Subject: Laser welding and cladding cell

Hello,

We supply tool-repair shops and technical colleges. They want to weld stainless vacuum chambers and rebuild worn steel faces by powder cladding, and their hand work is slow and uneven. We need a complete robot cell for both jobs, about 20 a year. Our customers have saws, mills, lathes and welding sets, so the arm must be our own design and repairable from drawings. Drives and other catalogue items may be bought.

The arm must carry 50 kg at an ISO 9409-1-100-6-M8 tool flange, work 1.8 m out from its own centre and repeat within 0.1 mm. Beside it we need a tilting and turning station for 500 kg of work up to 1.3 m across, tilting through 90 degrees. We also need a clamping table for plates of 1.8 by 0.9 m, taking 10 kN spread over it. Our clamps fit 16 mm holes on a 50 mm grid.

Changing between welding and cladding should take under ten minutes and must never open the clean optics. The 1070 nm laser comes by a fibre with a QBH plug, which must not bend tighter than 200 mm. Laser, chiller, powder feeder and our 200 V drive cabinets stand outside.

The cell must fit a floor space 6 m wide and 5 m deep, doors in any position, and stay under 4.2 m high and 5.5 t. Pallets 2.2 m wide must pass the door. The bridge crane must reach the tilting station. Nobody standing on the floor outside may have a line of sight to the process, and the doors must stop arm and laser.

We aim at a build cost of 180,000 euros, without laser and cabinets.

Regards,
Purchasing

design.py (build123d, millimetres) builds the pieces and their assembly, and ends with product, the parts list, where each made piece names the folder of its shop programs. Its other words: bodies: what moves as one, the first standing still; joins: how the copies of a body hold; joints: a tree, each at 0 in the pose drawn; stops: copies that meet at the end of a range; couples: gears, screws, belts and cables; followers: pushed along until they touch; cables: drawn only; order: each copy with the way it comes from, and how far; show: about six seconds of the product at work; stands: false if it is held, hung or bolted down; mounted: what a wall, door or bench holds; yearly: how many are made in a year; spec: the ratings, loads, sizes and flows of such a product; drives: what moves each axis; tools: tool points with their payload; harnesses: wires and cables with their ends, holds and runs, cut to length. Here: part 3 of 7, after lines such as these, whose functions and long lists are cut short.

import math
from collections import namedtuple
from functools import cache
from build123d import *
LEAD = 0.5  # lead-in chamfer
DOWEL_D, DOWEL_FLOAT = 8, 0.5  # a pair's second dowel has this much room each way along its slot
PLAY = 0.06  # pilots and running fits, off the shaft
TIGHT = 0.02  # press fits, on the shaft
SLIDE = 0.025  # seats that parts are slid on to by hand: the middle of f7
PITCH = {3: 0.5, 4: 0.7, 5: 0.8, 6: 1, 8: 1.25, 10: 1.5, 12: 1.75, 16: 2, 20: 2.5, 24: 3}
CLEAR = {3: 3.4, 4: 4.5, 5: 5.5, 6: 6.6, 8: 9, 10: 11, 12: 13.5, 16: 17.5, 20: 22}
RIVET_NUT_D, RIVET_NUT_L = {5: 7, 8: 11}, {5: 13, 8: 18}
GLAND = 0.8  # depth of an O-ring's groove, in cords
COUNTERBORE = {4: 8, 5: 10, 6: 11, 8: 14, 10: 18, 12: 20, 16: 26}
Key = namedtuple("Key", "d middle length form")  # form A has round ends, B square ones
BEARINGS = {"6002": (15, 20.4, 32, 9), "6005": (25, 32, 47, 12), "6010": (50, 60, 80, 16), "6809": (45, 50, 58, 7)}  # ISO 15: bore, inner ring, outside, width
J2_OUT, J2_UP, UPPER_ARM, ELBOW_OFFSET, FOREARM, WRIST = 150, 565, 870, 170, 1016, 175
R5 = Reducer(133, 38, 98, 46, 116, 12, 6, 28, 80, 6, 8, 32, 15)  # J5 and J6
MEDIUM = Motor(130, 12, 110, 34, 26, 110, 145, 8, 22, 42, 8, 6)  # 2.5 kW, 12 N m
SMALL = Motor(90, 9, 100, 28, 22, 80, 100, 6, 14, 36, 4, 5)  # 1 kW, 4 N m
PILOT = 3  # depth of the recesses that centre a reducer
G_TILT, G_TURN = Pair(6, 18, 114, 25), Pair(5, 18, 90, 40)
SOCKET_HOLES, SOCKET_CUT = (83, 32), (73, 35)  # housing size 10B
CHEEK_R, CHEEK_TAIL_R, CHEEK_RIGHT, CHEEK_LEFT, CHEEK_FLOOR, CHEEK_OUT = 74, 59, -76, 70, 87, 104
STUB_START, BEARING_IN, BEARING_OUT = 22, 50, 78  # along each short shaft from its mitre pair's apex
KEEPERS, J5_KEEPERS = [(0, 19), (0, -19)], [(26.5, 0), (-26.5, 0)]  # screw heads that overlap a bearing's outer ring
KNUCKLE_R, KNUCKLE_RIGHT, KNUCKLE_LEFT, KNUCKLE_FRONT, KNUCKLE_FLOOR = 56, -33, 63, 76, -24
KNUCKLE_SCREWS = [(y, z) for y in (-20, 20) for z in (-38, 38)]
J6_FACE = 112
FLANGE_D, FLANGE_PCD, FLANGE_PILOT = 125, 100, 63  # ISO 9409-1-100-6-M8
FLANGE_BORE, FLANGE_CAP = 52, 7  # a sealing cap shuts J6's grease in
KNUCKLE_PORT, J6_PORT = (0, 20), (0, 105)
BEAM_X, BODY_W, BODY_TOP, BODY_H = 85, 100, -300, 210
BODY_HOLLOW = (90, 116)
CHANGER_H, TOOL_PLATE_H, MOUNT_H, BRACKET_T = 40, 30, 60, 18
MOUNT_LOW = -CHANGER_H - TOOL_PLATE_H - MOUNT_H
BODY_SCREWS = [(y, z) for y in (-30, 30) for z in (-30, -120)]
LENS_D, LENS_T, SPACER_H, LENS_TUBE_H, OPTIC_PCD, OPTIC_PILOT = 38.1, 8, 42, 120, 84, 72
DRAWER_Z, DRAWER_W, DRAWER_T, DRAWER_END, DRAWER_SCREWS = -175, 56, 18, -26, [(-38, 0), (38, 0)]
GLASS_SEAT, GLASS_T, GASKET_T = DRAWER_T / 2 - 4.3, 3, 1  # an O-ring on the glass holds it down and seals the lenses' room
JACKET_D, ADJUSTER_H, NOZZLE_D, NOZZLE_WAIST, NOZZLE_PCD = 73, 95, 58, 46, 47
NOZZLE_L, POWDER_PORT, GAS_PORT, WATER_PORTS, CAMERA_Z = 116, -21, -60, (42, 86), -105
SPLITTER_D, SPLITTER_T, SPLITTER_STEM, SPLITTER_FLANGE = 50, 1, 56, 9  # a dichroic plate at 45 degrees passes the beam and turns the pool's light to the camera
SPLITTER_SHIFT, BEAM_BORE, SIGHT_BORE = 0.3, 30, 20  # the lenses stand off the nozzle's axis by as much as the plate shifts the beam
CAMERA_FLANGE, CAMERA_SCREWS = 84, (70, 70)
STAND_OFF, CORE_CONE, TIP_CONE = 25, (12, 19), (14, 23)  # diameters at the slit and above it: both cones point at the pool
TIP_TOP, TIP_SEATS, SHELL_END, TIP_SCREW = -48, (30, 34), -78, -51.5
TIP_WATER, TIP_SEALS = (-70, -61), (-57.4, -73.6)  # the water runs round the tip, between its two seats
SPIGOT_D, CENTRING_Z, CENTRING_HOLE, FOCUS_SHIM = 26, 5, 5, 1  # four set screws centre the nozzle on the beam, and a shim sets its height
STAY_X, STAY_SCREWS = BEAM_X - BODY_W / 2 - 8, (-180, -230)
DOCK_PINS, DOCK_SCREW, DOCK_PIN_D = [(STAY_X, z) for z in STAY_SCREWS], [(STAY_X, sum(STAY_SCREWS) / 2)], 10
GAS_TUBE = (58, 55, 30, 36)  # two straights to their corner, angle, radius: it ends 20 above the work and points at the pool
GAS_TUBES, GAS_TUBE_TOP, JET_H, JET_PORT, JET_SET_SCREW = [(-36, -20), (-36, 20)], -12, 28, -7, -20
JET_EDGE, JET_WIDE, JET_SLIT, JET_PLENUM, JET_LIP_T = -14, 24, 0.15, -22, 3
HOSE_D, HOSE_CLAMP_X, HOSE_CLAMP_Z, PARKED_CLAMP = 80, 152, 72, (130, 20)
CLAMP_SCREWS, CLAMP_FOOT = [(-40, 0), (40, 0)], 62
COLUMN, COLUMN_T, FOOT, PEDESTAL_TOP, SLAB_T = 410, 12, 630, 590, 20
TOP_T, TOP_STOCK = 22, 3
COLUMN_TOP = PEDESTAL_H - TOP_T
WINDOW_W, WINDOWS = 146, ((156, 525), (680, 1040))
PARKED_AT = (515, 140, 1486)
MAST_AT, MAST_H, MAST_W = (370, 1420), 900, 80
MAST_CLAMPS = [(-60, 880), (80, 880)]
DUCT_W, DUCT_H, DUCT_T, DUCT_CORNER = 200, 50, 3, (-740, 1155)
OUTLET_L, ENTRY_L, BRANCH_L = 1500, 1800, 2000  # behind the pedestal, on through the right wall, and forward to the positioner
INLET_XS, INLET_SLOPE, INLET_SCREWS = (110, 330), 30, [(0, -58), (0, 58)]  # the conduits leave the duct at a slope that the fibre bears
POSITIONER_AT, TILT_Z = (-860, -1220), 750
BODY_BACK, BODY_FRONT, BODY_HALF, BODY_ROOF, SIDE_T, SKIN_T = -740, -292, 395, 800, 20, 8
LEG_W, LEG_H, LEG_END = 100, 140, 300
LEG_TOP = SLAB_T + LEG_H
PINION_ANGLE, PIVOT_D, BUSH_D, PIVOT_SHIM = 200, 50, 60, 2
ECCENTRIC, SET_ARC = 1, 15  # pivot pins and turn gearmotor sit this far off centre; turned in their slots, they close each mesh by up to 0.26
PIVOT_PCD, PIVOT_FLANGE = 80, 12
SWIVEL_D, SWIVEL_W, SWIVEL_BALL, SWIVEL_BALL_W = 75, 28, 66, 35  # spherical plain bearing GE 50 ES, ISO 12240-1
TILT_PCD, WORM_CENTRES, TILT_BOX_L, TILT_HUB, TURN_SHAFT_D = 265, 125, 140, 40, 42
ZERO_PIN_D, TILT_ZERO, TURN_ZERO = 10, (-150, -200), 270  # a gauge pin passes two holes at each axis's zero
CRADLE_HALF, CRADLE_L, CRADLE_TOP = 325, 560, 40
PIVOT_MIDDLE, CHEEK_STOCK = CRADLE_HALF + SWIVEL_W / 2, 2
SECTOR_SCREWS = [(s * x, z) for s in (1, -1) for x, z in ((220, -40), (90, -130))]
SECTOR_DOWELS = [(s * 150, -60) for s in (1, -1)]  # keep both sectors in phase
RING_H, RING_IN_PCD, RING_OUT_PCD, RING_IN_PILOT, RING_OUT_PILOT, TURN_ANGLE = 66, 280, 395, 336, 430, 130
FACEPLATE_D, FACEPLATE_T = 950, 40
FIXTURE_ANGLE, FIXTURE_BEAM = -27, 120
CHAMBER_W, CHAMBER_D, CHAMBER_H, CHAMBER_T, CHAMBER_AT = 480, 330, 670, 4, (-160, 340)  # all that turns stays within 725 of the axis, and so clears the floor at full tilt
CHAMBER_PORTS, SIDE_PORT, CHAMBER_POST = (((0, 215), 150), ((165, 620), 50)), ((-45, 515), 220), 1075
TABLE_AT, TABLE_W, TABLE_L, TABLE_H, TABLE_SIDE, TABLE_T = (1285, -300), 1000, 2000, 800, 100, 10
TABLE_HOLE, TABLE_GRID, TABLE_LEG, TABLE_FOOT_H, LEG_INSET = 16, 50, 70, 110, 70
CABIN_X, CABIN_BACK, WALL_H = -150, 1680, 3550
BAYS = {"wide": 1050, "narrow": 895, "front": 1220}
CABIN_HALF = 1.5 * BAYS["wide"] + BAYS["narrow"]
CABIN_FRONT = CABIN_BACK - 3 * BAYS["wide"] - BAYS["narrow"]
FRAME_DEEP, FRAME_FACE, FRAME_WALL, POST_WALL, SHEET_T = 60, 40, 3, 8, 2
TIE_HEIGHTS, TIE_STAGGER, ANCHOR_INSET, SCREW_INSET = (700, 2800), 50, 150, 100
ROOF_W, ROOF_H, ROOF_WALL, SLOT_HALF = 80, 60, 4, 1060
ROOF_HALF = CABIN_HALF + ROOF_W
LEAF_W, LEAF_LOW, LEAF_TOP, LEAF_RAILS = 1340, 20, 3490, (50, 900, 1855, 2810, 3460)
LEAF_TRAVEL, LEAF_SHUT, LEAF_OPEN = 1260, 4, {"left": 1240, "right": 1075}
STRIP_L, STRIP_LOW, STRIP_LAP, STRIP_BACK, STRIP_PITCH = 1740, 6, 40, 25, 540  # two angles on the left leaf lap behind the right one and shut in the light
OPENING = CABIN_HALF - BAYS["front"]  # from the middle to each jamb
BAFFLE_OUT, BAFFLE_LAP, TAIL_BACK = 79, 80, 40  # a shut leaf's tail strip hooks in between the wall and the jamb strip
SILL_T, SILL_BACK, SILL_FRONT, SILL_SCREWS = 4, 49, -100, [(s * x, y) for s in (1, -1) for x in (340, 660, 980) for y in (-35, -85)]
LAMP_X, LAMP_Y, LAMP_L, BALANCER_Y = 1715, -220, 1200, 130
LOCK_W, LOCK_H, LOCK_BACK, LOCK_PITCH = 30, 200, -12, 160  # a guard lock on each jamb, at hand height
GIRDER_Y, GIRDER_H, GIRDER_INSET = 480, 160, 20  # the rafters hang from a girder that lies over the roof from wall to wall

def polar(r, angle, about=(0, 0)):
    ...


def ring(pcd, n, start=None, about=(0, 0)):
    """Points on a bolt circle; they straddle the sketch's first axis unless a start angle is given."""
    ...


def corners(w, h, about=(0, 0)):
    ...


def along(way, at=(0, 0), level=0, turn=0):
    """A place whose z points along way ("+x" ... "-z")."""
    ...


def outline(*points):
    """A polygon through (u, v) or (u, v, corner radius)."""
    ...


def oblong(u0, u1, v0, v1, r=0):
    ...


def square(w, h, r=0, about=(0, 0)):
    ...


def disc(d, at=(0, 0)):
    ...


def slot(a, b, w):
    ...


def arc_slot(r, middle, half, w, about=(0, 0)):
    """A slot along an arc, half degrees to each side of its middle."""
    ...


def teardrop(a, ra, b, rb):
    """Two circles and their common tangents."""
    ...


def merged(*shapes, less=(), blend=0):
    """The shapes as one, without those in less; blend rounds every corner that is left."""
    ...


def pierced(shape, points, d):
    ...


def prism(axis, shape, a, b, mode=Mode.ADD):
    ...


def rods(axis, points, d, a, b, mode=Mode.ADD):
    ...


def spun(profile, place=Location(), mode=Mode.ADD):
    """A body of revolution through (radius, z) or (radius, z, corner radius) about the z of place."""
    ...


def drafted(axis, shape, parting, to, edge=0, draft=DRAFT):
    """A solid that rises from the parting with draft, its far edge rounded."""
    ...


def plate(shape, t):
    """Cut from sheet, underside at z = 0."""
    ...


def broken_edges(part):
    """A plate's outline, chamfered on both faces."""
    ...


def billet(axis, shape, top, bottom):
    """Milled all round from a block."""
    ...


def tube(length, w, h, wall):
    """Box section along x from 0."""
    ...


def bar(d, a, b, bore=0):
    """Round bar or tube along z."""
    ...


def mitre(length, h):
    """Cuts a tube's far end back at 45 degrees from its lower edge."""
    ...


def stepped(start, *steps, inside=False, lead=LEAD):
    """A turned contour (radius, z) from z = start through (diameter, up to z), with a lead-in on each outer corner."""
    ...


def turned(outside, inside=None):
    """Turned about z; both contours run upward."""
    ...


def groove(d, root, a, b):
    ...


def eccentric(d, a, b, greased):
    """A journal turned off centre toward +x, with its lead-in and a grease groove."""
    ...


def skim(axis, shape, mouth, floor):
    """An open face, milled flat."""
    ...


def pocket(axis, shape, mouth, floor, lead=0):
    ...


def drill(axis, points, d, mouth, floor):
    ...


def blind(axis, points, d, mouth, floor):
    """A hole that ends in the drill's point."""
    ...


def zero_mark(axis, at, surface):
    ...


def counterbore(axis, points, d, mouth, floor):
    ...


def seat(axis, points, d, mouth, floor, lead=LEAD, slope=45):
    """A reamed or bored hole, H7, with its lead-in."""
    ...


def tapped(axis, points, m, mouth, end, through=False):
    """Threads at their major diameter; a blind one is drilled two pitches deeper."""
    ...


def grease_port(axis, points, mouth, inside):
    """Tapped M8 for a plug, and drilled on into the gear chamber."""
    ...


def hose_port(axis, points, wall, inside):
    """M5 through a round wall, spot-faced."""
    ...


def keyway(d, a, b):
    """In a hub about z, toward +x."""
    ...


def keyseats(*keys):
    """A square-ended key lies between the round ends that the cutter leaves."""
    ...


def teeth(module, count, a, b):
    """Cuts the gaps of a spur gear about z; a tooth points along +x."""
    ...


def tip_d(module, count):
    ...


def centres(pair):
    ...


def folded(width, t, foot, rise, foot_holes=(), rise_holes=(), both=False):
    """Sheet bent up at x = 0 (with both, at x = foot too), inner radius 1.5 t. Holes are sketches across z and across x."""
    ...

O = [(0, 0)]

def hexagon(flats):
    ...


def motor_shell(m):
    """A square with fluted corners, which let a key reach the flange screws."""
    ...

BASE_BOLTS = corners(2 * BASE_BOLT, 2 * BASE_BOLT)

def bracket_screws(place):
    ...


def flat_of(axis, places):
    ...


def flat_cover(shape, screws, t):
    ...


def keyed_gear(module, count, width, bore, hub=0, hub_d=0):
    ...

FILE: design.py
def make_j6_housing():
    with BuildPart() as p:
        neck = stepped(BEARING_IN - 2, (48 - PLAY, KNUCKLE_FRONT), (R5.d + 4, J6_FACE))[:3]
        turned([*neck, (54, KNUCKLE_FRONT), (R5.d / 2 + 2, 98), (R5.d / 2 + 2, J6_FACE + PILOT)], stepped(BEARING_IN - 2, (26, BEARING_IN), (32, CHEEK_FLOOR), (50, J6_FACE), (R5.d, J6_FACE + PILOT), inside=True))
        counterbore("z", KNUCKLE_SCREWS, COUNTERBORE[8], J6_FACE, KNUCKLE_FRONT + 24)
        drill("z", KNUCKLE_SCREWS, CLEAR[8], KNUCKLE_FRONT + 24, KNUCKLE_FRONT)
        tapped("z", ring(R5.case_pcd, R5.case_n), R5.case_m, J6_FACE, J6_FACE - 14)
        tapped("z", KEEPERS, 4, CHEEK_FLOOR, CHEEK_FLOOR - 10)
        for s in (1, -1):
            grease_port("y", [J6_PORT], s * (R5.d / 2 + 2), s * 24)
        zero_mark("x", (0, J6_FACE - 4), R5.d / 2 + 2)
    return p.part


FLANGE_SCREWS, FLANGE_DOWEL = ring(FLANGE_PCD, 6, 15), polar(FLANGE_PCD / 2, 45)


def make_tool_flange():
    face = J6_FACE + R5.length
    with BuildPart() as p:
        turned(stepped(face - PILOT, (FLANGE_D, WRIST), lead=1), stepped(face - PILOT, (R5.out_d, face), (FLANGE_BORE, WRIST - 6), (FLANGE_PILOT, WRIST), inside=True))
        counterbore("z", ring(R5.out_pcd, R5.out_n, 0), COUNTERBORE[8], WRIST, face + 8)
        drill("z", ring(R5.out_pcd, R5.out_n, 0), CLEAR[8], face + 8, face)
        tapped("z", FLANGE_SCREWS, 8, WRIST, WRIST - 11)
        seat("z", [FLANGE_DOWEL], DOWEL_D, WRIST, WRIST - 12)
        zero_mark("x", (0, face + 3), FLANGE_D / 2)
    return p.part


# ======== Heads
MOUNT_SCREWS = ring(76, 6)[1:5]
LENS_SEAT = 6
LENS_TOP = LENS_SEAT + 3 * LENS_T + 2 * SPACER_H


def make_tool_changer():
    with BuildPart() as p:
        turned(stepped(-CHANGER_H - 18, (60, -CHANGER_H), (FLANGE_D, 0), (FLANGE_PILOT - PLAY, 5), lead=1))
        drill("z", FLANGE_SCREWS, CLEAR[8], 0, -CHANGER_H)
        counterbore("z", FLANGE_SCREWS, COUNTERBORE[8], -CHANGER_H, -26)
        drill("z", [FLANGE_DOWEL], DOWEL_D, 0, -10)
        rods("x", [(0, -CHANGER_H / 2)], 20, 4 - FLANGE_D / 2, -FLANGE_D / 2 - 9)
        prism("x", slot((0, -CHANGER_H / 2), (-58, -CHANGER_H / 2), 12), -FLANGE_D / 2 - 2, -FLANGE_D / 2 - 8)  # locking lever, latched shut
    return p.part


def make_tool_plate():
    with BuildPart() as p:
        turned(stepped(-CHANGER_H - TOOL_PLATE_H, (FLANGE_D, -CHANGER_H), lead=1))
        drill("z", O, 60 + PLAY, -CHANGER_H, -CHANGER_H - 19)
        drill("z", ring(94, 4), 6, -CHANGER_H - TOOL_PLATE_H, -CHANGER_H - TOOL_PLATE_H + 14)
    return p.part


def make_collision_mount():
    with BuildPart() as p:
        turned(stepped(MOUNT_LOW, (112, MOUNT_LOW + 16), (108, MOUNT_LOW + 24), (112, MOUNT_LOW + MOUNT_H), lead=1))
        drill("z", ring(94, 4), CLEAR[6], MOUNT_LOW, MOUNT_LOW + MOUNT_H)
        counterbore("z", ring(94, 4), COUNTERBORE[6], MOUNT_LOW, MOUNT_LOW + MOUNT_H - 30)
        drill("z", MOUNT_SCREWS, 8, MOUNT_LOW, MOUNT_LOW + 16)
    return p.part


def make_head_bracket():
    """Its web deepens toward the root, and reaches forward as far as the lens tube lets it."""
    face, low, cap = BEAM_X - BODY_W / 2, MOUNT_LOW - BRACKET_T, BODY_TOP + LENS_TUBE_H + 10
    back = [(-56, MOUNT_LOW, 3), (-56, low, 3), (face - 16, low, 11), (face - 16, BODY_TOP - 140, 3)]
    front = [(face, BODY_TOP - 140), (face, BODY_TOP + 9, 11), (face + 11, BODY_TOP + 20, 3), (face + 11, cap + 1, 11), (face + 21, cap + 15, 3), (face + 21, MOUNT_LOW, 3)]
    with BuildPart() as p:
        billet("y", outline(*back, *front), 48, -48)
        counterbore("y", DOCK_PINS, DOCK_PIN_D + 0.2, 48, 26)
        tapped("y", DOCK_SCREW, 8, 48, 32)
        tapped("y", [(STAY_X, z) for z in STAY_SCREWS], 8, -48, -32)
        drill("z", MOUNT_SCREWS, CLEAR[8], MOUNT_LOW, low)
        drill("x", [(y, BODY_TOP + z) for y, z in BODY_SCREWS], CLEAR[8], face, face - 16)
        pocket("x", oblong(-24, 24, BODY_TOP + 30, low - 12, 11), face + 21, face - 16.5)
        pocket("x", oblong(-19, 19, BODY_TOP - 126, BODY_TOP - 24, 11), face, face - 16.5)
    return p.part


def make_head_body():
    """The origin is on the beam, in the top face."""
    half = BODY_W / 2
    with BuildPart() as p:
        billet("x", oblong(-half, half, -BODY_H, 0, 3), half, -half)
        pocket("x", square(DRAWER_W + 0.4, DRAWER_T + 0.4, 8.2, (0, DRAWER_Z)), half, DRAWER_END, lead=1)
        tapped("x", [(y, DRAWER_Z) for y, _ in DRAWER_SCREWS], 5, half, half - 11)
        for z in (-70, -140):
            pocket("x", slot((-half - 4, z), (half + 4, z), 3.5), half, half - 1)
        tapped("x", BODY_SCREWS, 8, -half, 17 - half)
        pocket("x", merged(oblong(-22, 22, -136, -14), oblong(-44, 44, -110, -40), blend=9), -half, 11 - half)  # lightens it, under the bracket
        for at, mouth, way, deep in (((0, -SPLITTER_SHIFT), 0, -1, BODY_HOLLOW[0]), ((0, 0), -BODY_H, 1, 18)):
            seat("z", [at], OPTIC_PILOT, mouth, mouth + 4 * way)
            pocket("z", disc(OPTIC_PILOT - 2, at), mouth + 4 * way, mouth + deep * way)
            tapped("z", ring(OPTIC_PCD, 4, about=at), 5, mouth, mouth + 11 * way)
        pocket("z", disc(OPTIC_PILOT - 4), -BODY_HOLLOW[0], -BODY_HOLLOW[1])
        counterbore("z", O, 50, -BODY_HOLLOW[1], DRAWER_Z + 15)
        counterbore("z", O, 30, 18 - BODY_H, DRAWER_Z + 16)
        pocket("y", disc(SPLITTER_STEM + 5, (0, CAMERA_Z)), half, half - 2 * GLAND)
        seat("y", [(0, CAMERA_Z)], SPLITTER_STEM, half - 2 * GLAND, -SPLITTER_STEM / 2 - 2)
        tapped("y", corners(*CAMERA_SCREWS, (0, CAMERA_Z)), 5, half, half - 11)
    return p.part


def make_splitter_holder():
    """The origin is where the camera's axis, y, meets the beam. The plate is cemented on the slope, coated side down."""
    half, outer, far = BODY_W / 2, BODY_W / 2 + SPLITTER_FLANGE, SPLITTER_STEM / 2
    with BuildPart() as p:
        billet("y", square(CAMERA_FLANGE, CAMERA_FLANGE, 6), 4 - far, outer)
        pocket("y", pierced(square(130, 130, 11), O, SPLITTER_STEM - PLAY), 4 - far, half)
        drill("y", corners(*CAMERA_SCREWS), CLEAR[5], outer, half)
        pocket("y", disc(SIGHT_BORE + 5), outer, outer - 2 * GLAND)
        counterbore("y", O, SIGHT_BORE, outer, 0)
        counterbore("z", O, BEAM_BORE, -far, far + 1)
        pocket("x", Rot(0, 0, 45) * oblong(-52, 52, 0, 50, 11), far, -far - 0.5)
    return p.part


def make_lens_tube():
    with BuildPart() as p:
        turned(stepped(-3, (OPTIC_PILOT - PLAY, 0), (96, 8), (62 - PLAY, 30), (56 - PLAY, LENS_TUBE_H)), stepped(-3, (34, LENS_SEAT), (LENS_D + 0.1, LENS_TUBE_H), inside=True))
        groove(62, 58.8, 17, 19.8)
        groove(56, 52.8, 107, 109.8)
        drill("z", ring(OPTIC_PCD, 4), CLEAR[5], 0, 8)
        tapped("z", ring(47, 4), 4, LENS_TUBE_H, LENS_TUBE_H - 7.5)
    return p.part


def make_water_jacket():
    with BuildPart() as p:
        turned(stepped(8, (JACKET_D, LENS_TUBE_H), lead=1), stepped(8, (62, 98), (56, LENS_TUBE_H), inside=True, lead=1))
        hose_port("x", [(0, z) for z in WATER_PORTS], JACKET_D / 2, 30)
    return p.part


def make_lens_spacer():
    with BuildPart() as p:
        turned(stepped(0, (LENS_D, SPACER_H), lead=0.3), stepped(0, (34, SPACER_H), inside=True, lead=0.3))
    return p.part


def make_aperture_cap():
    """Its spigot presses the lenses down through an O-ring; its rim keeps the jacket."""
    spigot = LENS_TOP + 2 * GLAND - LENS_TUBE_H
    with BuildPart() as p:
        turned(stepped(spigot, (LENS_D, 0), (JACKET_D, 10), (36, 24)), stepped(spigot, (32, 2), (14, 24), inside=True))
        drill("z", ring(47, 4), CLEAR[4], 10, 0)
        tapped("z", O, 16, 24, 2, through=True)
    return p.part


def make_fibre_socket():
    """QBH receiver with the fibre's plug in it."""
    with BuildPart() as p:
        turned(stepped(-20, (16, 0), (34, 36), (24, 70), (14, 90)))
        drill("z", O, 9, -20, 30)
    return p.part


def drawer_front():
    return square(90, DRAWER_T + 8, 4)


def make_glass_drawer():
    half = BODY_W / 2
    with BuildPart() as p:
        billet("x", drawer_front(), DRAWER_END, half + 8)
        pocket("x", merged(square(130, 70, 11), less=[square(DRAWER_W, DRAWER_T, 8)]), DRAWER_END, half + GLAND * GASKET_T)
        drill("x", DRAWER_SCREWS, CLEAR[5], half + 8, half)
        seat("z", O, 37.2, DRAWER_T / 2, GLASS_SEAT)
        counterbore("z", O, 32, GLASS_SEAT, -DRAWER_T / 2 - 0.5)
    return p.part


def make_drawer_gasket():
    return flat_cover(merged(drawer_front(), less=[square(DRAWER_W, DRAWER_T, 8)]), DRAWER_SCREWS, GASKET_T)


def make_pool_camera():
    with BuildPart() as p:
        prism("z", pierced(square(CAMERA_FLANGE, CAMERA_FLANGE, 6), corners(*CAMERA_SCREWS), CLEAR[5]), 0, 8)
        prism("z", square(56, 84, 5), 8, 70)
        rods("y", [(0, 45)], 12, -40, -50)
        drill("z", O, SIGHT_BORE - 2, 0, 4)  # window of its lens
    return p.part


def make_nozzle_holder():
    with BuildPart() as p:
        turned(stepped(-ADJUSTER_H, (NOZZLE_D, -40), (68, -8), (96, 0), (OPTIC_PILOT - PLAY, 3), lead=1), stepped(-ADJUSTER_H, (28, -34), (50, 3), inside=True))
        drill("z", ring(OPTIC_PCD, 4), CLEAR[5], 0, -8)
        tapped("z", ring(NOZZLE_PCD, 4), 4, -ADJUSTER_H, 10 - ADJUSTER_H)
        hose_port("x", [(0, GAS_PORT)], NOZZLE_D / 2, 13)
        for axis in "xy":
            for s in (1, -1):
                tapped(axis, [(0, CENTRING_Z - ADJUSTER_H)], 5, s * NOZZLE_D / 2, s * 13, through=True)
    return p.part


def powder_cone(at_slit, above):
    """One wall of the ring slit, from the nozzle's end upward."""
    return [(at_slit / 2, -NOZZLE_L), (above / 2, STAND_OFF * (above / at_slit - 1) - NOZZLE_L)]


def make_focus_shim():
    return flat(pierced(pierced(disc(NOZZLE_D), O, SPIGOT_D + 0.5), ring(NOZZLE_PCD, 4), CENTRING_HOLE), FOCUS_SHIM)


def make_nozzle_core():
    """The origin is the holder's lower face. Beam and shielding gas pass inside it, the powder outside."""
    with BuildPart() as p:
        turned([*powder_cone(*CORE_CONE), (CORE_CONE[1] / 2, -14), *stepped(-14, (36 - PLAY, -6), (NOZZLE_D, -FOCUS_SHIM), (SPIGOT_D, 2 * CENTRING_Z))],
               stepped(-NOZZLE_L, (6, -95), (10, -50), (13, 2 * CENTRING_Z), inside=True, lead=0))
        drill("z", ring(NOZZLE_PCD, 4), CENTRING_HOLE, -FOCUS_SHIM, -6)
    return p.part

def make_nozzle_shell():
    """Powder spreads in the chamber round the core, and a funnel leads it into the tip."""
    waist, throat = NOZZLE_WAIST / 2, TIP_CONE[1] / 2
    seats = stepped(SHELL_END, (TIP_SEATS[1], TIP_WATER[1]), (TIP_SEATS[0], TIP_TOP + 1), inside=True, lead=1)[:-1]
    with BuildPart() as p:
        turned([(waist - 3, SHELL_END), (waist, SHELL_END + 6), (waist, -48), (NOZZLE_D / 2, -42), (NOZZLE_D / 2, -6)],
               [*seats, (throat, TIP_TOP), (throat, TIP_TOP + 4), (18, -26), (18, -6 - LEAD), (18 + LEAD, -6)])
        counterbore("z", ring(NOZZLE_PCD, 4), COUNTERBORE[4], SHELL_END, -37)
        drill("z", ring(NOZZLE_PCD, 4), CENTRING_HOLE, -6, -37)
        for s in (1, -1):
            hose_port("y", [(0, POWDER_PORT)], s * NOZZLE_D / 2, s * 17)
            hose_port("y", [(0, sum(TIP_WATER) / 2)], s * waist, s * 16)
            tapped("x", [(0, TIP_SCREW)], 4, s * waist, s * 14, through=True)
    return p.part


def make_nozzle_tip():
    """The wearing part: it plugs into the shell, where the water washes it, and two set screws keep it."""
    (upper, lower), top = TIP_SEATS, stepped(SHELL_END, (TIP_SEATS[1] - PLAY, TIP_WATER[0]), (TIP_SEATS[0] - PLAY, TIP_TOP))[2:]
    with BuildPart() as p:
        turned([(TIP_CONE[0] / 2 + 1.5, -NOZZLE_L), ((lower - PLAY) / 2, SHELL_END - 8), *top], [*powder_cone(*TIP_CONE), (TIP_CONE[1] / 2, TIP_TOP)])
        for d, z in zip(TIP_SEATS, TIP_SEALS):
            groove(d, d - 4 * GLAND, z - 1.4, z + 1.4)
        groove(upper, upper - 2, TIP_SCREW - 2, TIP_SCREW + 2)
    return p.part


def make_fitting():
    with BuildPart() as p:
        spun([(1.25, -4), (2.5, -4), (2.5, 0), (5, 0), (5, 16), (4, 16), (4, 19), (1.25, 19)])
    return p.part


def make_hose_stay():
    x = STAY_X
    with BuildPart() as p:
        shape = outline((x - 14, STAY_SCREWS[1] - 14, 8), (x + 22, STAY_SCREWS[1] - 14, 8), (HOSE_CLAMP_X + 55, HOSE_CLAMP_Z - 25, 8), (HOSE_CLAMP_X + 55, HOSE_CLAMP_Z + 20, 8), (HOSE_CLAMP_X - 55, HOSE_CLAMP_Z + 20, 8), (HOSE_CLAMP_X - 55, 0, 30), (x - 14, STAY_SCREWS[0] + 14, 8))
        plate(merged(shape, less=[outline((122, 50, 8), (122, -45, 5), (172, 50, 8)), slot((101, -72), (62, -146), 30)] + [disc(CLEAR[8], at) for at in [(x, z) for z in STAY_SCREWS] + [(HOSE_CLAMP_X + dx, HOSE_CLAMP_Z) for dx in (-40, 40)]]), 8)
    return p.part


def make_short_hose_stay():
    x, (u, v) = STAY_X, PARKED_CLAMP
    shape = outline((x - 14, STAY_SCREWS[1] - 14, 8), (x + 22, STAY_SCREWS[1] - 14, 8), (u + 55, v - 20, 8), (u + 55, v + 20, 8), (u - 55, v + 20, 8), (u - 55, v - 80, 30), (x - 14, STAY_SCREWS[0] + 14, 8))
    return flat(pierced(shape, [(x, z) for z in STAY_SCREWS] + [(u + du, v) for du, _ in CLAMP_SCREWS], CLEAR[8]), 8)


def make_conduit_hanger():
    """A ring on the conduit, with an ear for the balancer's sling."""
    with BuildPart() as p:
        bar(HOSE_D + 24, -18, 18, HOSE_D + 1)
        prism("z", pierced(oblong(-20, 20, HOSE_D / 2 + 4, 90, 8), [(0, 75)], 10), -8, 8)
    return p.part


def make_snap_hook():
    with BuildPart() as p:
        prism("x", merged(teardrop((0, -16), 16, (0, -110), 28), less=[teardrop((0, -16), 7, (0, -110), 19)]), -5, 5)
    return p.part


def make_conduit_clamp():
    with BuildPart() as p:
        prism("z", pierced(merged(disc(HOSE_D + 44), oblong(-54, 54, 0, CLAMP_FOOT), blend=6), O, HOSE_D + 1), -26, 26)
        fillet(p.faces().sort_by(Axis.Z)[0].outer_wire().edges() + p.faces().sort_by(Axis.Z)[-1].outer_wire().edges(), 4)
        drill("y", CLAMP_SCREWS, 8, CLAMP_FOOT, CLAMP_FOOT - 16)
    return p.part


def make_conduit_guide():
    """The clamp's body with a bell-mouthed sliding insert; the insert's swivel is not drawn."""
    r = HOSE_D / 2 + 3
    with BuildPart() as p:
        add(make_conduit_clamp())
        spun([(0, -27), (r + 10, -27), (r, -7, 15), (r, 7, 15), (r + 10, 27), (0, 27)], mode=Mode.SUBTRACT)
    return p.part


def jet_opening():
    return oblong(JET_EDGE, 70, -JET_WIDE / 2, JET_WIDE / 2, 5.5)


def make_jet_lip():
    return flat(merged(square(54, 52, 4), less=[jet_opening(), *[disc(CLEAR[4], at) for at in ring(NOZZLE_PCD, 4)]]), JET_LIP_T)


def make_cross_jet():
    """Air knife under the welding head's cover glass: the lip closes its plenum but for a slit as wide as the opening. It carries and feeds the two shielding gas tubes."""
    with BuildPart() as p:
        billet("z", square(96, 64, 6), 0, -JET_H)
        pocket("z", jet_opening(), 0, -JET_H - 0.5)
        pocket("z", slot((JET_PLENUM, -9), (JET_PLENUM, 9), 7), -JET_H, JET_PORT + 2)
        pocket("z", oblong(JET_PLENUM - 2, JET_EDGE + 12, -JET_WIDE / 2, JET_WIDE / 2, 3.5), -JET_H, JET_SLIT - JET_H)
        drill("z", ring(NOZZLE_PCD, 4), CLEAR[4], 0, -JET_H)
        seat("z", GAS_TUBES, 12, -JET_H, GAS_TUBE_TOP)
        counterbore("z", GAS_TUBES, 9, GAS_TUBE_TOP, JET_PORT + 4)
        tapped("x", [(0, JET_PORT)], 5, -48, -40)
        drill("x", [(0, JET_PORT)], 3, -40, JET_PLENUM)
        tapped("x", [(y, JET_SET_SCREW) for _, y in GAS_TUBES], 5, -48, -41, through=True)
        for (x, y), s in zip(GAS_TUBES, (-1, 1)):
            tapped("y", [(x, JET_PORT)], 5, 32 * s, y + 3 * s, through=True)
    return p.part


def make_gas_tube():
    with BuildPart() as p:
        with BuildLine(Plane.XZ):
            FilletPolyline((0, 0), (0, -GAS_TUBE[0]), polar(GAS_TUBE[1], GAS_TUBE[2] - 90, (0, -GAS_TUBE[0])), radius=GAS_TUBE[3])
        with BuildSketch():
            Circle(6 - PLAY / 2)
            Circle(4.5, mode=Mode.SUBTRACT)
        sweep()
    return p.part


# ======== Pedestal and hose mast
def flat(shape, t):
    with BuildPart() as p:
        plate(shape, t)
    return p.part


def dressed(shape, t):
    """A flat piece whose outline hands meet."""
    with BuildPart() as p:
        plate(shape, t)
        broken_edges(p)
    return p.part


PEDESTAL_ANCHORS = corners(FOOT - 70, FOOT - 70) + corners(FOOT - 70, 200) + ring(FOOT - 70, 2, 90)
GUSSET_X = COLUMN / 2 - 30
TOP_TOOLING = ring(280, 8)  # hold the top on the mill


def make_pedestal_foot():
    return flat(pierced(pierced(square(FOOT, FOOT, 12), PEDESTAL_ANCHORS, CLEAR[20]), O, 240), SLAB_T)


def make_pedestal_top():
    """Faced after welding, all but a land that lies inside the arm's hollow base."""
    with BuildPart() as p:
        plate(pierced(square(PEDESTAL_TOP, PEDESTAL_TOP, 12), O, 240), TOP_T + TOP_STOCK)
        drill("z", TOP_TOOLING, CLEAR[6], TOP_T + TOP_STOCK, 0)
        pocket("z", pierced(square(PEDESTAL_TOP + 10, PEDESTAL_TOP + 10, 12), O, 330), TOP_T + TOP_STOCK, TOP_T)
        drill("z", BASE_BOLTS, CLEAR[20], TOP_T, 0)
    return p.part


def column_plate(w):
    return flat(merged(oblong(-w / 2, w / 2, SLAB_T, COLUMN_TOP), less=[oblong(-WINDOW_W / 2, WINDOW_W / 2, a, b, 14) for a, b in WINDOWS]), COLUMN_T)


def make_column_face():
    return column_plate(COLUMN)


def make_column_side():
    return column_plate(COLUMN - 2 * COLUMN_T)


def make_foot_gusset():
    return flat(outline((0, 0), (95, 0), (95, 25), (15, 205), (0, 205)), COLUMN_T)


def make_top_gusset():
    return flat(outline((0, 0), (65, 0), (65, -15), (12, -145), (0, -145)), COLUMN_T)


def make_parking_arm():
    """The arm slides a head on to two pins in its upright, and one screw keeps it there."""
    x, top = PARKED_AT[0] + STAY_X, PARKED_AT[2]
    shape = outline((COLUMN / 2, 675), (300, 675, 20), (315, 945, 30), (x + 4, 945, 30), (x + 4, top - 275, 10), (x + 20, top - 255, 10),
                    (x + 20, top + STAY_SCREWS[0] + 18, 10), (x - 50, top + STAY_SCREWS[0] + 18, 10), (x - 50, 1005, 20), (COLUMN / 2, 1005))
    with BuildPart() as p:
        plate(shape, COLUMN_T)
        drill("z", [(x, top + z) for _, z in DOCK_SCREW], CLEAR[8], COLUMN_T, 0)
        seat("z", [(x, top + z) for _, z in DOCK_PINS], DOCK_PIN_D, COLUMN_T, 0)
    return p.part


def make_hose_mast():
    with BuildPart() as p:
        tube(MAST_H, MAST_W, MAST_W, 4)
    return p.part


def make_mast_arm():
    z = MAST_CLAMPS[0][1]
    return flat(pierced(oblong(MAST_CLAMPS[0][0] - 60, MAST_AT[0] + MAST_W / 2, z - 35, z + 35, 6), [(x + dx, z) for x, _ in MAST_CLAMPS for dx, _ in CLAMP_SCREWS], CLEAR[8]), SKIN_T)


def make_floor_pad():
    return flat(pierced(square(170, 200, 10), [(0, -78), (0, 78)], CLEAR[16]), SLAB_T)


def duct_anchors(length):
    return [(DUCT_W / 2, s * (length / 2 - 260)) for s in (1, -1)]


def duct(length, holes=(), window=None):
    """Lies open side down over the floor cables; a window in its flank lets some of them out."""
    with BuildPart() as p:
        folded(length, DUCT_T, DUCT_W, DUCT_H, [*[disc(CLEAR[8], at) for at in duct_anchors(length)], *holes], [oblong(window - 80, window + 80, 16, DUCT_H + 10, 8)] if window else [], both=True)
    return p.part


def make_floor_duct():
    return duct(ENTRY_L)


def make_outlet_duct():
    """The conduits rise from its top, and the arm's two cables leave toward the pedestal."""
    inlets = [x - DUCT_CORNER[0] - OUTLET_L / 2 for x in INLET_XS]
    return duct(OUTLET_L, [slot((DUCT_W / 2, y - 40), (DUCT_W / 2, y + 40), 70) for y in inlets] + [disc(RIVET_NUT_D[5], (DUCT_W / 2 + x, y)) for y in inlets for _, x in INLET_SCREWS], -100)


def make_branch_duct():
    return duct(BRANCH_L, window=(BRANCH_L - DUCT_W) / 2)


def make_conduit_inlet():
    """Flanged socket for a conduit, leaning toward -x."""
    lean = Rot(0, INLET_SLOPE - 90, 0)
    with BuildPart() as p:
        with Locations(lean):
            Cylinder(HOSE_D / 2 + 6, 200)
        split(bisect_by=Plane.XY)
        prism("z", pierced(square(200, 136, 20), INLET_SCREWS, CLEAR[5]), 0, 4)
        with Locations(lean):
            Cylinder(HOSE_D / 2 + 0.5, 220, mode=Mode.SUBTRACT)
    return p.part


# ======== Positioner
PINION_AT = polar(centres(G_TILT), PINION_ANGLE, (0, TILT_Z))
TURN_PINION_AT = polar(centres(G_TURN), TURN_ANGLE)
INSIDE_HALF = BODY_HALF - SIDE_T
SECTOR_OUT = CRADLE_HALF + G_TILT.width
PIVOT_TURN, TURN_OFFSET = PINION_ANGLE + 90, polar(ECCENTRIC, TURN_ANGLE + 90)  # each eccentric lies square to its mesh's line of centres
PIVOT_SEAT_AT, TURN_SEAT_AT = polar(-ECCENTRIC, PIVOT_TURN, (0, TILT_Z)), polar(centres(G_TURN), TURN_ANGLE, TURN_OFFSET)
PIVOT_SCREWS = ring(PIVOT_PCD, 4, PIVOT_TURN + 45, PIVOT_SEAT_AT)
_, TILT_LAND, TILT_BEARING_D, TILT_BEARING_W = BEARINGS["6010"]
TILT_KEYS = [Key(PIVOT_D, s * (INSIDE_HALF - 50), 80, "A") for s in (-1, 1)] + [Key(PIVOT_D, BODY_HALF + 73, 125, "A")]
DECK_TOOLING = corners(500, 300) + corners(120, 520)  # hold the deck on the mill
SIDE_TOOLING = corners(80, 120, (-675, 380))  # hold the near side on the mill; a label covers them
ROOF_SCREW_XS = (-720, -555, -390)
ROOF_SCREWS = [(x, s * (BODY_HALF - SIDE_T / 2)) for x in ROOF_SCREW_XS for s in (1, -1)]
RING_TOP = CRADLE_TOP + RING_H - 2 * PILOT
FIXTURE_LOW = RING_TOP + FACEPLATE_T
FIXTURE_TOP = FIXTURE_LOW + FIXTURE_BEAM + SLAB_T
FIXTURE_BOLTS = [(-200, -250), (200, -250), (105, 385), (-195, 200)]
POSITIONER_SOCKET, GROMMET_AT = (-270, 215), (300, 372)
BACK_BRACKET, CRADLE_BRACKET = along("+x", (-60, 760), BODY_BACK + SKIN_T, -90), along("-z", (-30, -165), CRADLE_TOP - SLAB_T, 180)


def side_plate():
    """Both sides are bored in line once the body is welded."""
    plate(merged(outline((BODY_BACK, LEG_TOP), (BODY_FRONT, LEG_TOP), (BODY_FRONT, 315, 30), (40, TILT_Z - 38), (0, BODY_ROOF - SKIN_T), (BODY_BACK, BODY_ROOF - SKIN_T)), disc(116, (0, TILT_Z))), SIDE_T)
    seat("z", [PIVOT_SEAT_AT], BUSH_D, 0, SIDE_T + 0.5)
    tapped("z", PIVOT_SCREWS, 8, SIDE_T, 0, through=True)
    tapped("y", [(x, SIDE_T / 2) for x in ROOF_SCREW_XS], 6, BODY_ROOF - SKIN_T, BODY_ROOF - SKIN_T - 14)


def make_positioner_side():
    with BuildPart() as p:
        side_plate()
        drill("z", SIDE_TOOLING, CLEAR[6], SIDE_T, 0)
        seat("z", [PINION_AT], TILT_BEARING_D, 0, TILT_BEARING_W)
        counterbore("z", [PINION_AT], TILT_BEARING_D - 8, TILT_BEARING_W, TILT_BEARING_W + 0.5)
    return p.part


def make_drive_side():
    with BuildPart() as p:
        side_plate()
        seat("z", [PINION_AT], TILT_BEARING_D, 0, SIDE_T + 0.5)
        tapped("z", ring(TILT_PCD, 4, about=PINION_AT), 12, SIDE_T, 0, through=True)
        seat("z", [(TILT_ZERO[0], TILT_Z + TILT_ZERO[1])], ZERO_PIN_D, 0, SIDE_T)
    return p.part


def make_positioner_roof():
    return flat(pierced(oblong(BODY_BACK, -368, -BODY_HALF, BODY_HALF), ROOF_SCREWS, CLEAR[6]), SKIN_T)


def make_positioner_back():
    with BuildPart() as p:
        plate(merged(oblong(-INSIDE_HALF, INSIDE_HALF, LEG_TOP, BODY_ROOF - SKIN_T), less=[square(*SOCKET_CUT, 4, POSITIONER_SOCKET), disc(40, GROMMET_AT)]), SKIN_T)
        tapped("z", flat_of("x", bracket_screws(BACK_BRACKET)), 6, SKIN_T, 0, through=True)
        tapped("z", corners(*SOCKET_HOLES, POSITIONER_SOCKET), 4, SKIN_T, 0, through=True)
    return p.part


def make_grommet():
    with BuildPart() as p:
        turned(stepped(-3, (45, 0), (40, SKIN_T), (45, SKIN_T + 3), lead=0), stepped(-3, (32, SKIN_T + 3), inside=True))
    return p.part


def make_positioner_front():
    with BuildPart() as p:
        plate(oblong(-INSIDE_HALF, INSIDE_HALF, LEG_TOP, 330), SKIN_T)
    return p.part


def make_positioner_leg():
    with BuildPart() as p:
        tube(LEG_END - BODY_BACK, LEG_W, LEG_H, 6)
        mitre(LEG_END - BODY_BACK, LEG_H)
    return p.part


def make_leg_cap():
    return flat(square(LEG_W, 180, 3), SKIN_T)


def make_pivot_pin():
    inner, outer = CRADLE_HALF - SIDE_T, BODY_HALF + PIVOT_FLANGE
    with BuildPart() as p:
        turned(stepped(inner, (BUSH_D - SLIDE, BODY_HALF), (104, outer), lead=1))
        eccentric(PIVOT_D - SLIDE, inner, INSIDE_HALF, PIVOT_MIDDLE)
        for k in range(4):
            pocket("z", arc_slot(PIVOT_PCD / 2, 45 + 90 * k, SET_ARC, CLEAR[8]), outer, BODY_HALF - 0.5)
        tapped("z", O, 8, outer, outer - 10)
        blind("z", O, 8 - PITCH[8], outer, PIVOT_MIDDLE - 8)
        drill("y", [(0, PIVOT_MIDDLE)], 3, PIVOT_D / 2 - 1, 0)
    return p.part


def make_grease_nipple():
    """DIN 71412 A."""
    with BuildPart() as p:
        spun([(0, -6), (4, -6), (4, 0), (2.2, 4), (2.2, 6), (3.3, 7.5), (2, 10), (0, 10)])
        prism("z", hexagon(9), 0, 3.5)
    return p.part


def make_pivot_outer_ring():
    with BuildPart() as p:
        turned(stepped(-SWIVEL_W / 2, (SWIVEL_D + TIGHT, SWIVEL_W / 2), lead=1))
        Sphere((SWIVEL_BALL + PLAY) / 2, mode=Mode.SUBTRACT)
    return p.part


def make_pivot_inner_ring():
    with BuildPart() as p:
        Sphere(SWIVEL_BALL / 2)
        prism("z", pierced(disc(SWIVEL_D), O, PIVOT_D), -SWIVEL_BALL_W / 2, SWIVEL_BALL_W / 2, Mode.INTERSECT)
    return p.part


def make_pivot_spacer():
    """Lies between the bearing's inner ring and the shim."""
    start, end = SWIVEL_BALL_W / 2, INSIDE_HALF - PIVOT_SHIM - PIVOT_MIDDLE
    with BuildPart() as p:
        turned(stepped(start, (BUSH_D, end)), stepped(start, (PIVOT_D + 0.2, end), inside=True))
    return p.part


def make_tilt_shaft():
    with BuildPart() as p:
        turned(stepped(-INSIDE_HALF - TILT_BEARING_W + 1, (PIVOT_D - SLIDE, BODY_HALF + TILT_BOX_L), lead=1))
        keyseats(*TILT_KEYS)
    return p.part


def make_tilt_pinion():
    """Its nose bears on the bearing's inner ring, so that the two pinions locate their shaft."""
    nose, end = SECTOR_OUT - INSIDE_HALF, G_TILT.width + TILT_HUB
    with BuildPart() as p:
        turned(stepped(nose, (TILT_LAND, nose + 1.5), (80, 0), (tip_d(G_TILT.module, G_TILT.pinion), G_TILT.width), (80, end)), stepped(nose, (PIVOT_D, end), inside=True))
        teeth(G_TILT.module, G_TILT.pinion, 0, G_TILT.width)
        keyway(PIVOT_D, nose, end)
        tapped("x", [(0, -12)], 8, -40, -24, through=True)
    return p.part


def make_sector():
    shape = merged(disc(tip_d(G_TILT.module, G_TILT.wheel)), less=[outline((-400, 0), (-300, 0), (-270, 50), (270, 50), (300, 0), (400, 0), (400, 400), (-400, 400))])
    with BuildPart() as p:
        plate(pierced(merged(shape, disc(SWIVEL_D + 2 * G_TILT.width)), [polar(288, a) for a in (-135, -90, -45)], 46), G_TILT.width)
        seat("z", O, SWIVEL_D, G_TILT.width, -0.5)
        drill("z", SECTOR_SCREWS, CLEAR[16], G_TILT.width, 0)
        seat("z", SECTOR_DOWELS, 12, G_TILT.width, 0)
        seat("z", [TILT_ZERO], ZERO_PIN_D, G_TILT.width, 0)
        teeth(G_TILT.module, G_TILT.wheel, 0, G_TILT.width)
    return p.part


def make_cradle_cheek():
    """The sector's face and its dowel holes are cut after welding. The rim of the slot backs the pivot bearing's outer ring."""
    top = CRADLE_TOP - SLAB_T
    shape = outline((-CRADLE_L / 2, top), (-CRADLE_L / 2, -70, 20), (-110, -175, 20), (110, -175, 20), (CRADLE_L / 2, -70, 20), (CRADLE_L / 2, top))
    with BuildPart() as p:
        plate(merged(shape, less=[slot((0, 0), (0, 60), 64)]), SIDE_T + CHEEK_STOCK)
        skim("z", shape, SIDE_T + CHEEK_STOCK, SIDE_T)
        tapped("z", SECTOR_SCREWS, 16, SIDE_T, 0, through=True)
        seat("z", SECTOR_DOWELS, 12, SIDE_T, 0)
    return p.part


def make_cradle_deck():
    """The seats of slewing ring and gearmotor are cut in one holding, after welding."""
    with BuildPart() as p:
        plate(merged(square(CRADLE_L, 2 * (CRADLE_HALF - CHEEK_STOCK)), less=[disc(200), *[square(64, 50, 10, (0, s * CRADLE_HALF)) for s in (1, -1)]]), SLAB_T)
        drill("z", DECK_TOOLING, CLEAR[6], SLAB_T, 0)
        seat("z", O, RING_IN_PILOT, SLAB_T, SLAB_T - PILOT)
        seat("z", [TURN_SEAT_AT], MEDIUM.pilot, SLAB_T, -0.5)
        seat("z", [polar(TURN_ZERO, FIXTURE_ANGLE)], ZERO_PIN_D, 0, SLAB_T)
        tapped("z", ring(MEDIUM.pcd, 4, about=TURN_SEAT_AT), 8, SLAB_T, 0, through=True)
        tapped("z", ring(RING_IN_PCD, 8), 12, SLAB_T - PILOT, 0, through=True)
        tapped("z", flat_of("z", bracket_screws(CRADLE_BRACKET)), 6, 0, 10.5)
    return p.part


def make_slewing_inner_ring():
    with BuildPart() as p:
        turned(stepped(0, (RING_IN_PILOT - PLAY, 20), (RING_IN_PILOT + 10, 35), (RING_IN_PILOT - PLAY, RING_H - 10)), stepped(0, (240, RING_H - 10), inside=True))
        drill("z", ring(RING_IN_PCD, 8), CLEAR[12], RING_H, 0)
        counterbore("z", ring(RING_IN_PCD, 8), COUNTERBORE[12], RING_H, 34)
    return p.part


def make_slewing_gear_ring():
    low, bore = PILOT + 10, RING_IN_PILOT + 0.04
    with BuildPart() as p:
        turned(stepped(low, (tip_d(G_TURN.module, G_TURN.wheel), low + G_TURN.width), (RING_OUT_PILOT - PLAY, RING_H)), stepped(low, (bore, 19.95), (RING_IN_PILOT + 10.1, 35.05), (bore, RING_H), inside=True))
        teeth(G_TURN.module, G_TURN.wheel, low, low + G_TURN.width)
        drill("z", ring(RING_OUT_PCD, 8), 12, RING_H, RING_H - 30)
    return p.part


def make_turn_pinion():
    return keyed_gear(G_TURN.module, G_TURN.pinion, G_TURN.width - 6, TURN_SHAFT_D, 20, 68)


def make_turn_gearmotor():
    """A slewing drive: its pilot and slotted flange lie off the shaft's axis."""
    with BuildPart() as p:
        prism("z", merged(disc(MEDIUM.pcd + 20, TURN_OFFSET), less=[arc_slot(MEDIUM.pcd / 2, 45 + 90 * k, SET_ARC, CLEAR[8], TURN_OFFSET) for k in range(4)]), -12, 0)
        rods("z", [TURN_OFFSET], MEDIUM.pilot - PLAY, 0, 6)
        turned(stepped(-110, (126, -11)))
        prism("z", motor_shell(SMALL), -240, -110)
        add(drafted("z", disc(70), -240, -262, 5))
        rods("y", [(0, -180), (0, -222)], 20, -40, -53)
        drill("z", O, 50, 6, -60)
    return p.part


def make_turn_output():
    with BuildPart() as p:
        turned(stepped(-60, (50 - PLAY, 10), (TURN_SHAFT_D - 0.02, 62)))
        prism("z", oblong(0, TURN_SHAFT_D / 2 + 3, -6, 6), 11, 61)
        drill("z", O, 8, 62, 40)
    return p.part


def make_tilt_gearmotor():
    """Worm gearbox on a flange, its servomotor hanging along -y; its pilot keeps the shaft's bearing."""
    worm = (WORM_CENTRES, 90)
    with BuildPart() as p:
        prism("z", pierced(disc(TILT_PCD + 35), ring(TILT_PCD, 4), CLEAR[12]), 0, 14)
        prism("z", merged(disc(230), oblong(30, WORM_CENTRES + 42, -50, 50), blend=12), 14, TILT_BOX_L)
        rods("y", [worm], 70, -40, -110)
        drill("z", ring(TILT_PCD, 4), 22, 14, TILT_BOX_L)  # room for the flange's screws
        prism("y", Pos(*worm) * motor_shell(MEDIUM), -110, -290)
        add(drafted("y", disc(80, worm), -290, -316, 5))
        rods("x", [(-220, 90), (-265, 90)], 20, WORM_CENTRES + 62, WORM_CENTRES + 73)
        rods("z", O, TILT_BEARING_D - PLAY, TILT_BEARING_W - SIDE_T, 0)
        drill("z", O, TILT_BEARING_D - 8, -SIDE_T, 6)
        drill("z", O, 80, 6, TILT_BOX_L)
        drill("z", O, 91, 59.95, 90.05)
    return p.part


def make_tilt_output():
    with BuildPart() as p:
        turned(stepped(8, (80 - PLAY, 60), (90, 90), (80 - PLAY, TILT_BOX_L)), stepped(8, (PIVOT_D, TILT_BOX_L), inside=True))
        keyway(PIVOT_D, 8, TILT_BOX_L)
    return p.part


def make_faceplate():
    with BuildPart() as p:
        plate(disc(FACEPLATE_D), FACEPLATE_T)
        broken_edges(p)
        seat("z", O, RING_OUT_PILOT, 0, PILOT)
        seat("z", O, 100, PILOT, FACEPLATE_T + 0.5)
        seat("z", [(TURN_ZERO, 0)], ZERO_PIN_D, 0, 15)
        counterbore("z", ring(RING_OUT_PCD, 8), COUNTERBORE[12], FACEPLATE_T, 26)
        drill("z", ring(RING_OUT_PCD, 8), CLEAR[12], 26, PILOT)
        for k in range(6):
            pocket("z", slot(polar(290, 60 * k + 30), polar(FACEPLATE_D / 2 + 15, 60 * k + 30), 22), FACEPLATE_T, FACEPLATE_T - 16)
        tapped("z", FIXTURE_BOLTS, 16, FACEPLATE_T, 0, through=True)
    return p.part


# ---- Fixture, and the vacuum chamber that is bolted to it as a workpiece: the cell welds its seams
def make_fixture_beam():
    with BuildPart() as p:
        tube(940, FIXTURE_BEAM, FIXTURE_BEAM, 5)
    return p.part


def make_fixture_arm():
    with BuildPart() as p:
        tube(600, FIXTURE_BEAM, FIXTURE_BEAM, 5)
    return p.part


def make_beam_cap():
    return flat(pierced(square(FIXTURE_BEAM - 2, FIXTURE_BEAM - 2, 5), [(0, -44)], 8), SKIN_T)


def make_fixture_lug():
    return flat(pierced(square(80, 90, 4), O, CLEAR[16]), SLAB_T)


def make_long_rail():
    return flat(oblong(0, 960, -FIXTURE_BEAM / 2, FIXTURE_BEAM / 2, 4), SLAB_T)


def make_short_rail():
    return flat(oblong(0, 610, -FIXTURE_BEAM / 2, FIXTURE_BEAM / 2, 4), SLAB_T)


CHAMBER_BOLTS = corners(CHAMBER_W + 40, CHAMBER_D - 180, CHAMBER_AT)
WORK_AT, WORK_PLATE, WORK_PITCH, RISER_L, RISER_H, RISER_WALL = (-25, -90), (460, 480), 360, 400, 120, 8
WORK_SCREWS = corners(WORK_PITCH, WORK_PITCH)
LID_SCREWS = [(k * (CHAMBER_W / 2 - 20), s * (CHAMBER_D / 2 - 16)) for k in (-1, 0, 1) for s in (1, -1)]


def make_fixture_deck():
    access = flat_of("z", [Rot(0, 0, FIXTURE_ANGLE) * Pos(*at) for at in FIXTURE_BOLTS[::3]])  # for the key
    with BuildPart() as p:
        plate(pierced(outline((-330, -290, 15), (250, -290, 15), (250, 330, 15), (145, 515, 15), (-455, 515, 15), (-455, 140, 15)), access, 32), COLUMN_T)
        tapped("z", CHAMBER_BOLTS, 8, COLUMN_T, 0, through=True)
    return p.part


def make_work_riser():
    with BuildPart() as p:
        tube(RISER_L, RISER_H, RISER_H, RISER_WALL)
        tapped("z", [((RISER_L + s * WORK_PITCH) / 2, 0) for s in (-1, 1)], 8, RISER_H / 2, RISER_H / 2 - RISER_WALL, through=True)
    return p.part


def make_work_plate():
    return flat(pierced(square(*WORK_PLATE, 6), WORK_SCREWS, CLEAR[8]), SKIN_T)


def make_chamber_floor():
    return flat(pierced(square(CHAMBER_W + 70, CHAMBER_D + 10, 8), corners(CHAMBER_W + 40, CHAMBER_D - 180), CLEAR[8]), SKIN_T)


def make_chamber_face():
    return flat(merged(oblong(-CHAMBER_W / 2, CHAMBER_W / 2, 0, CHAMBER_H), less=[disc(d - 10, at) for at, d in CHAMBER_PORTS]), CHAMBER_T)


def make_chamber_back():
    return flat(oblong(-CHAMBER_W / 2, CHAMBER_W / 2, 0, CHAMBER_H), CHAMBER_T)


def chamber_side_shape():
    return oblong(CHAMBER_T - CHAMBER_D / 2, CHAMBER_D / 2 - CHAMBER_T, 0, CHAMBER_H)


def make_chamber_side():
    return flat(chamber_side_shape(), CHAMBER_T)


def make_chamber_port_side():
    at, d = SIDE_PORT
    return flat(pierced(chamber_side_shape(), [at], d - 10), CHAMBER_T)


def chamber_top_shape():
    return square(CHAMBER_W, CHAMBER_D + 24, 4)


def make_chamber_flange():
    with BuildPart() as p:
        plate(merged(chamber_top_shape(), less=[square(CHAMBER_W - 70, CHAMBER_D - 70, 20)]), SLAB_T)
        tapped("z", LID_SCREWS, 8, SLAB_T, SLAB_T - 12)
    return p.part


def make_chamber_lid():
    return flat(pierced(pierced(chamber_top_shape(), O, 12), LID_SCREWS, CLEAR[8]), SLAB_T)


def make_post_gusset():
    return flat(outline((0, 0), (34, 0), (34, -6), (4, -64), (0, -64)), CHAMBER_T)


def make_post_strap():
    return flat(pierced(slot((0, -52), (0, 52), 26), [(0, -45), (0, 0), (0, 45)], 9), CHAMBER_T)


@cache
def make_port(d, length, clamped=False):
    """Half nipple with its blank flange."""
    with BuildPart() as p:
        turned(stepped(0, (d, length - 26), (d + 26, length - 14), (d + 20, length - 12), (d + 26, length), lead=1))
        if clamped:
            bar(d + 29, length - 21, length - 5, d)
            rods("z", ring(d + 40, 4), 24, length - 24, length - 2)
        drill("z", O, d - 6, 0, length - 12)
    return p.part


def make_chamber_post():
    with BuildPart() as p:
        tube(CHAMBER_POST, 50, 50, 3)
    return p.part


# ======== Table
def grid(length, margin):
    return [margin - length / 2 + k * TABLE_GRID for k in range(int((length - 2 * margin) // TABLE_GRID) + 1)]


def perforated(shape, points):
    return Face(shape.face().outer_wire(), [Wire.make_circle(TABLE_HOLE / 2, Plane((*at, 0))) for at in points])


def make_table_top():
    return dressed(perforated(square(TABLE_W, TABLE_L, 1), [(x, y) for x in grid(TABLE_W, 50) for y in grid(TABLE_L, 50)]), TABLE_T)


def apron(length, holes):
    points = [(x, z) for x in grid(holes, 50) for z in (-25, -75)] + [(x, -50) for x in grid(holes, 75)]
    return dressed(perforated(oblong(-length / 2, length / 2, -TABLE_SIDE, -TABLE_T), points), TABLE_T)


def make_table_side():
    return apron(TABLE_L - 2 * TABLE_T, TABLE_L)


def make_table_end():
    return apron(TABLE_W, TABLE_W)


def make_table_rib():
    return flat(oblong(TABLE_T - TABLE_W / 2, TABLE_W / 2 - TABLE_T, 10 - TABLE_SIDE, -TABLE_T), TABLE_T)


def make_table_leg():
    with BuildPart() as p:
        bar(TABLE_LEG, TABLE_FOOT_H + 5, TABLE_H - TABLE_T, TABLE_LEG - 8)
    return p.part


def make_leg_plug():
    with BuildPart() as p:
        turned(stepped(0, (TABLE_LEG, 5), (TABLE_LEG - 8.4, 30)))
        tapped("z", O, 24, 0, 30, through=True)
    return p.part


FOOT_ANCHORS = corners(140, 140)


def make_levelling_foot():
    with BuildPart() as p:
        prism("z", pierced(square(180, 180, 16), FOOT_ANCHORS, 14), 0, 10)
        turned(stepped(10, (TABLE_LEG, TABLE_FOOT_H), (24, TABLE_FOOT_H + 50)))
    return p.part


# ======== Cabin. A wall frame has x along the wall, y outward from its inner face.
PANEL_ROW, BUTTON_SCREWS = 10, [(-25, 0), (25, 0)]
ROOF_RAFTERS = [s * x for s in (-1, 1) for x in (CABIN_HALF + ROOF_W / 2, 1.5 * BAYS["wide"], 0.5 * BAYS["wide"])]
WING_W, WING_BACK = ROOF_HALF - SLOT_HALF, -ROOF_W / 2
WING_L = WING_BACK - CABIN_FRONT
WING_BEAMS = (ROOF_W / 2, 1.5 * BAYS["wide"] - SLOT_HALF, WING_W - ROOF_W / 2)
RAFTER_TAPS, WING_TAPS = (BALANCER_Y, 480, 1530), (-1620, -570)
ROOF_BAYS = {"wide": BAYS["wide"], "narrow": BAYS["narrow"] + ROOF_W}
ROOF_PANELS = [("wide", k * BAYS["wide"]) for k in (-1, 0, 1)] + [("narrow", s * (ROOF_HALF - ROOF_BAYS["narrow"] / 2)) for s in (-1, 1)]
ROOF_DEEP = CABIN_BACK + 1.5 * ROOF_W
WING_TIES = (250, 1200)
OVER_WALL = (ROOF_W - FRAME_DEEP) / 2  # from a roof tube's middle to that of the wall under it
REAR_TIES = [x + s * ANCHOR_INSET for x in (-CABIN_HALF, *ROOF_RAFTERS[1:3], *ROOF_RAFTERS[4:], CABIN_HALF) for s in (1, -1) if abs(x + s) < CABIN_HALF]  # every top rail is screwed to the roof
FRONT_TIES = [s * x for s in (1, -1) for x in (OPENING + ANCHOR_INSET, CABIN_HALF - ANCHOR_INSET)]
GIRDER_SCREWS = [x + s * (ROOF_BAYS[kind] / 2 - GIRDER_INSET) for kind, x in ROOF_PANELS for s in (1, -1)]
HEAD_STRIP_L = OPENING - SHEET_T
TRACK_L, TRACK_SCREWS, HANGERS = LEAF_W + LEAF_TRAVEL, (250, 950, 1650, 2350), (270, LEAF_W - 270)


def bolt_holes(axis, points, m, face, wall):
    """Through the tube's wall at face, with room for the socket in the wall opposite."""
    drill(axis, points, CLEAR[m], face, face - math.copysign(wall, face))
    drill(axis, points, 1.5 * m + 10, -face, math.copysign(wall, face) - face)


def make_wall_stile():
    with BuildPart() as p:
        tube(WALL_H, FRAME_DEEP, FRAME_FACE, FRAME_WALL)
        bolt_holes("z", [(z + k * TIE_STAGGER, 0) for z in TIE_HEIGHTS for k in (0, 1)], 8, FRAME_FACE / 2, FRAME_WALL)
    return p.part


JAMB_STRIP_L, JAMB_SCREW = (WALL_H - SILL_T) / 2, BAFFLE_OUT - FRAME_DEEP / 2
JAMB_MIDDLES, STRIP_MIDDLES = ([low + k * length for k in (0.5, 1.5)] for low, length in ((SILL_T, JAMB_STRIP_L), (STRIP_LOW, STRIP_L)))
LOCK_Z, LOCK_SCREWS = JAMB_MIDDLES[0], [(JAMB_SCREW, s * LOCK_PITCH / 2) for s in (1, -1)]

def strip_screws(from_bend):
    return [(from_bend, k * STRIP_PITCH) for k in (-1.5, -0.5, 0.5, 1.5)]


def make_jamb_stile():
    with BuildPart() as p:
        tube(WALL_H, FRAME_DEEP, FRAME_FACE, FRAME_WALL)
        drill("z", [(z + y, 0) for z in JAMB_MIDDLES for _, y in strip_screws(0)] + [(LOCK_Z + y, 0) for _, y in LOCK_SCREWS], RIVET_NUT_D[5], FRAME_FACE / 2, FRAME_FACE / 2 - FRAME_WALL)
    return p.part
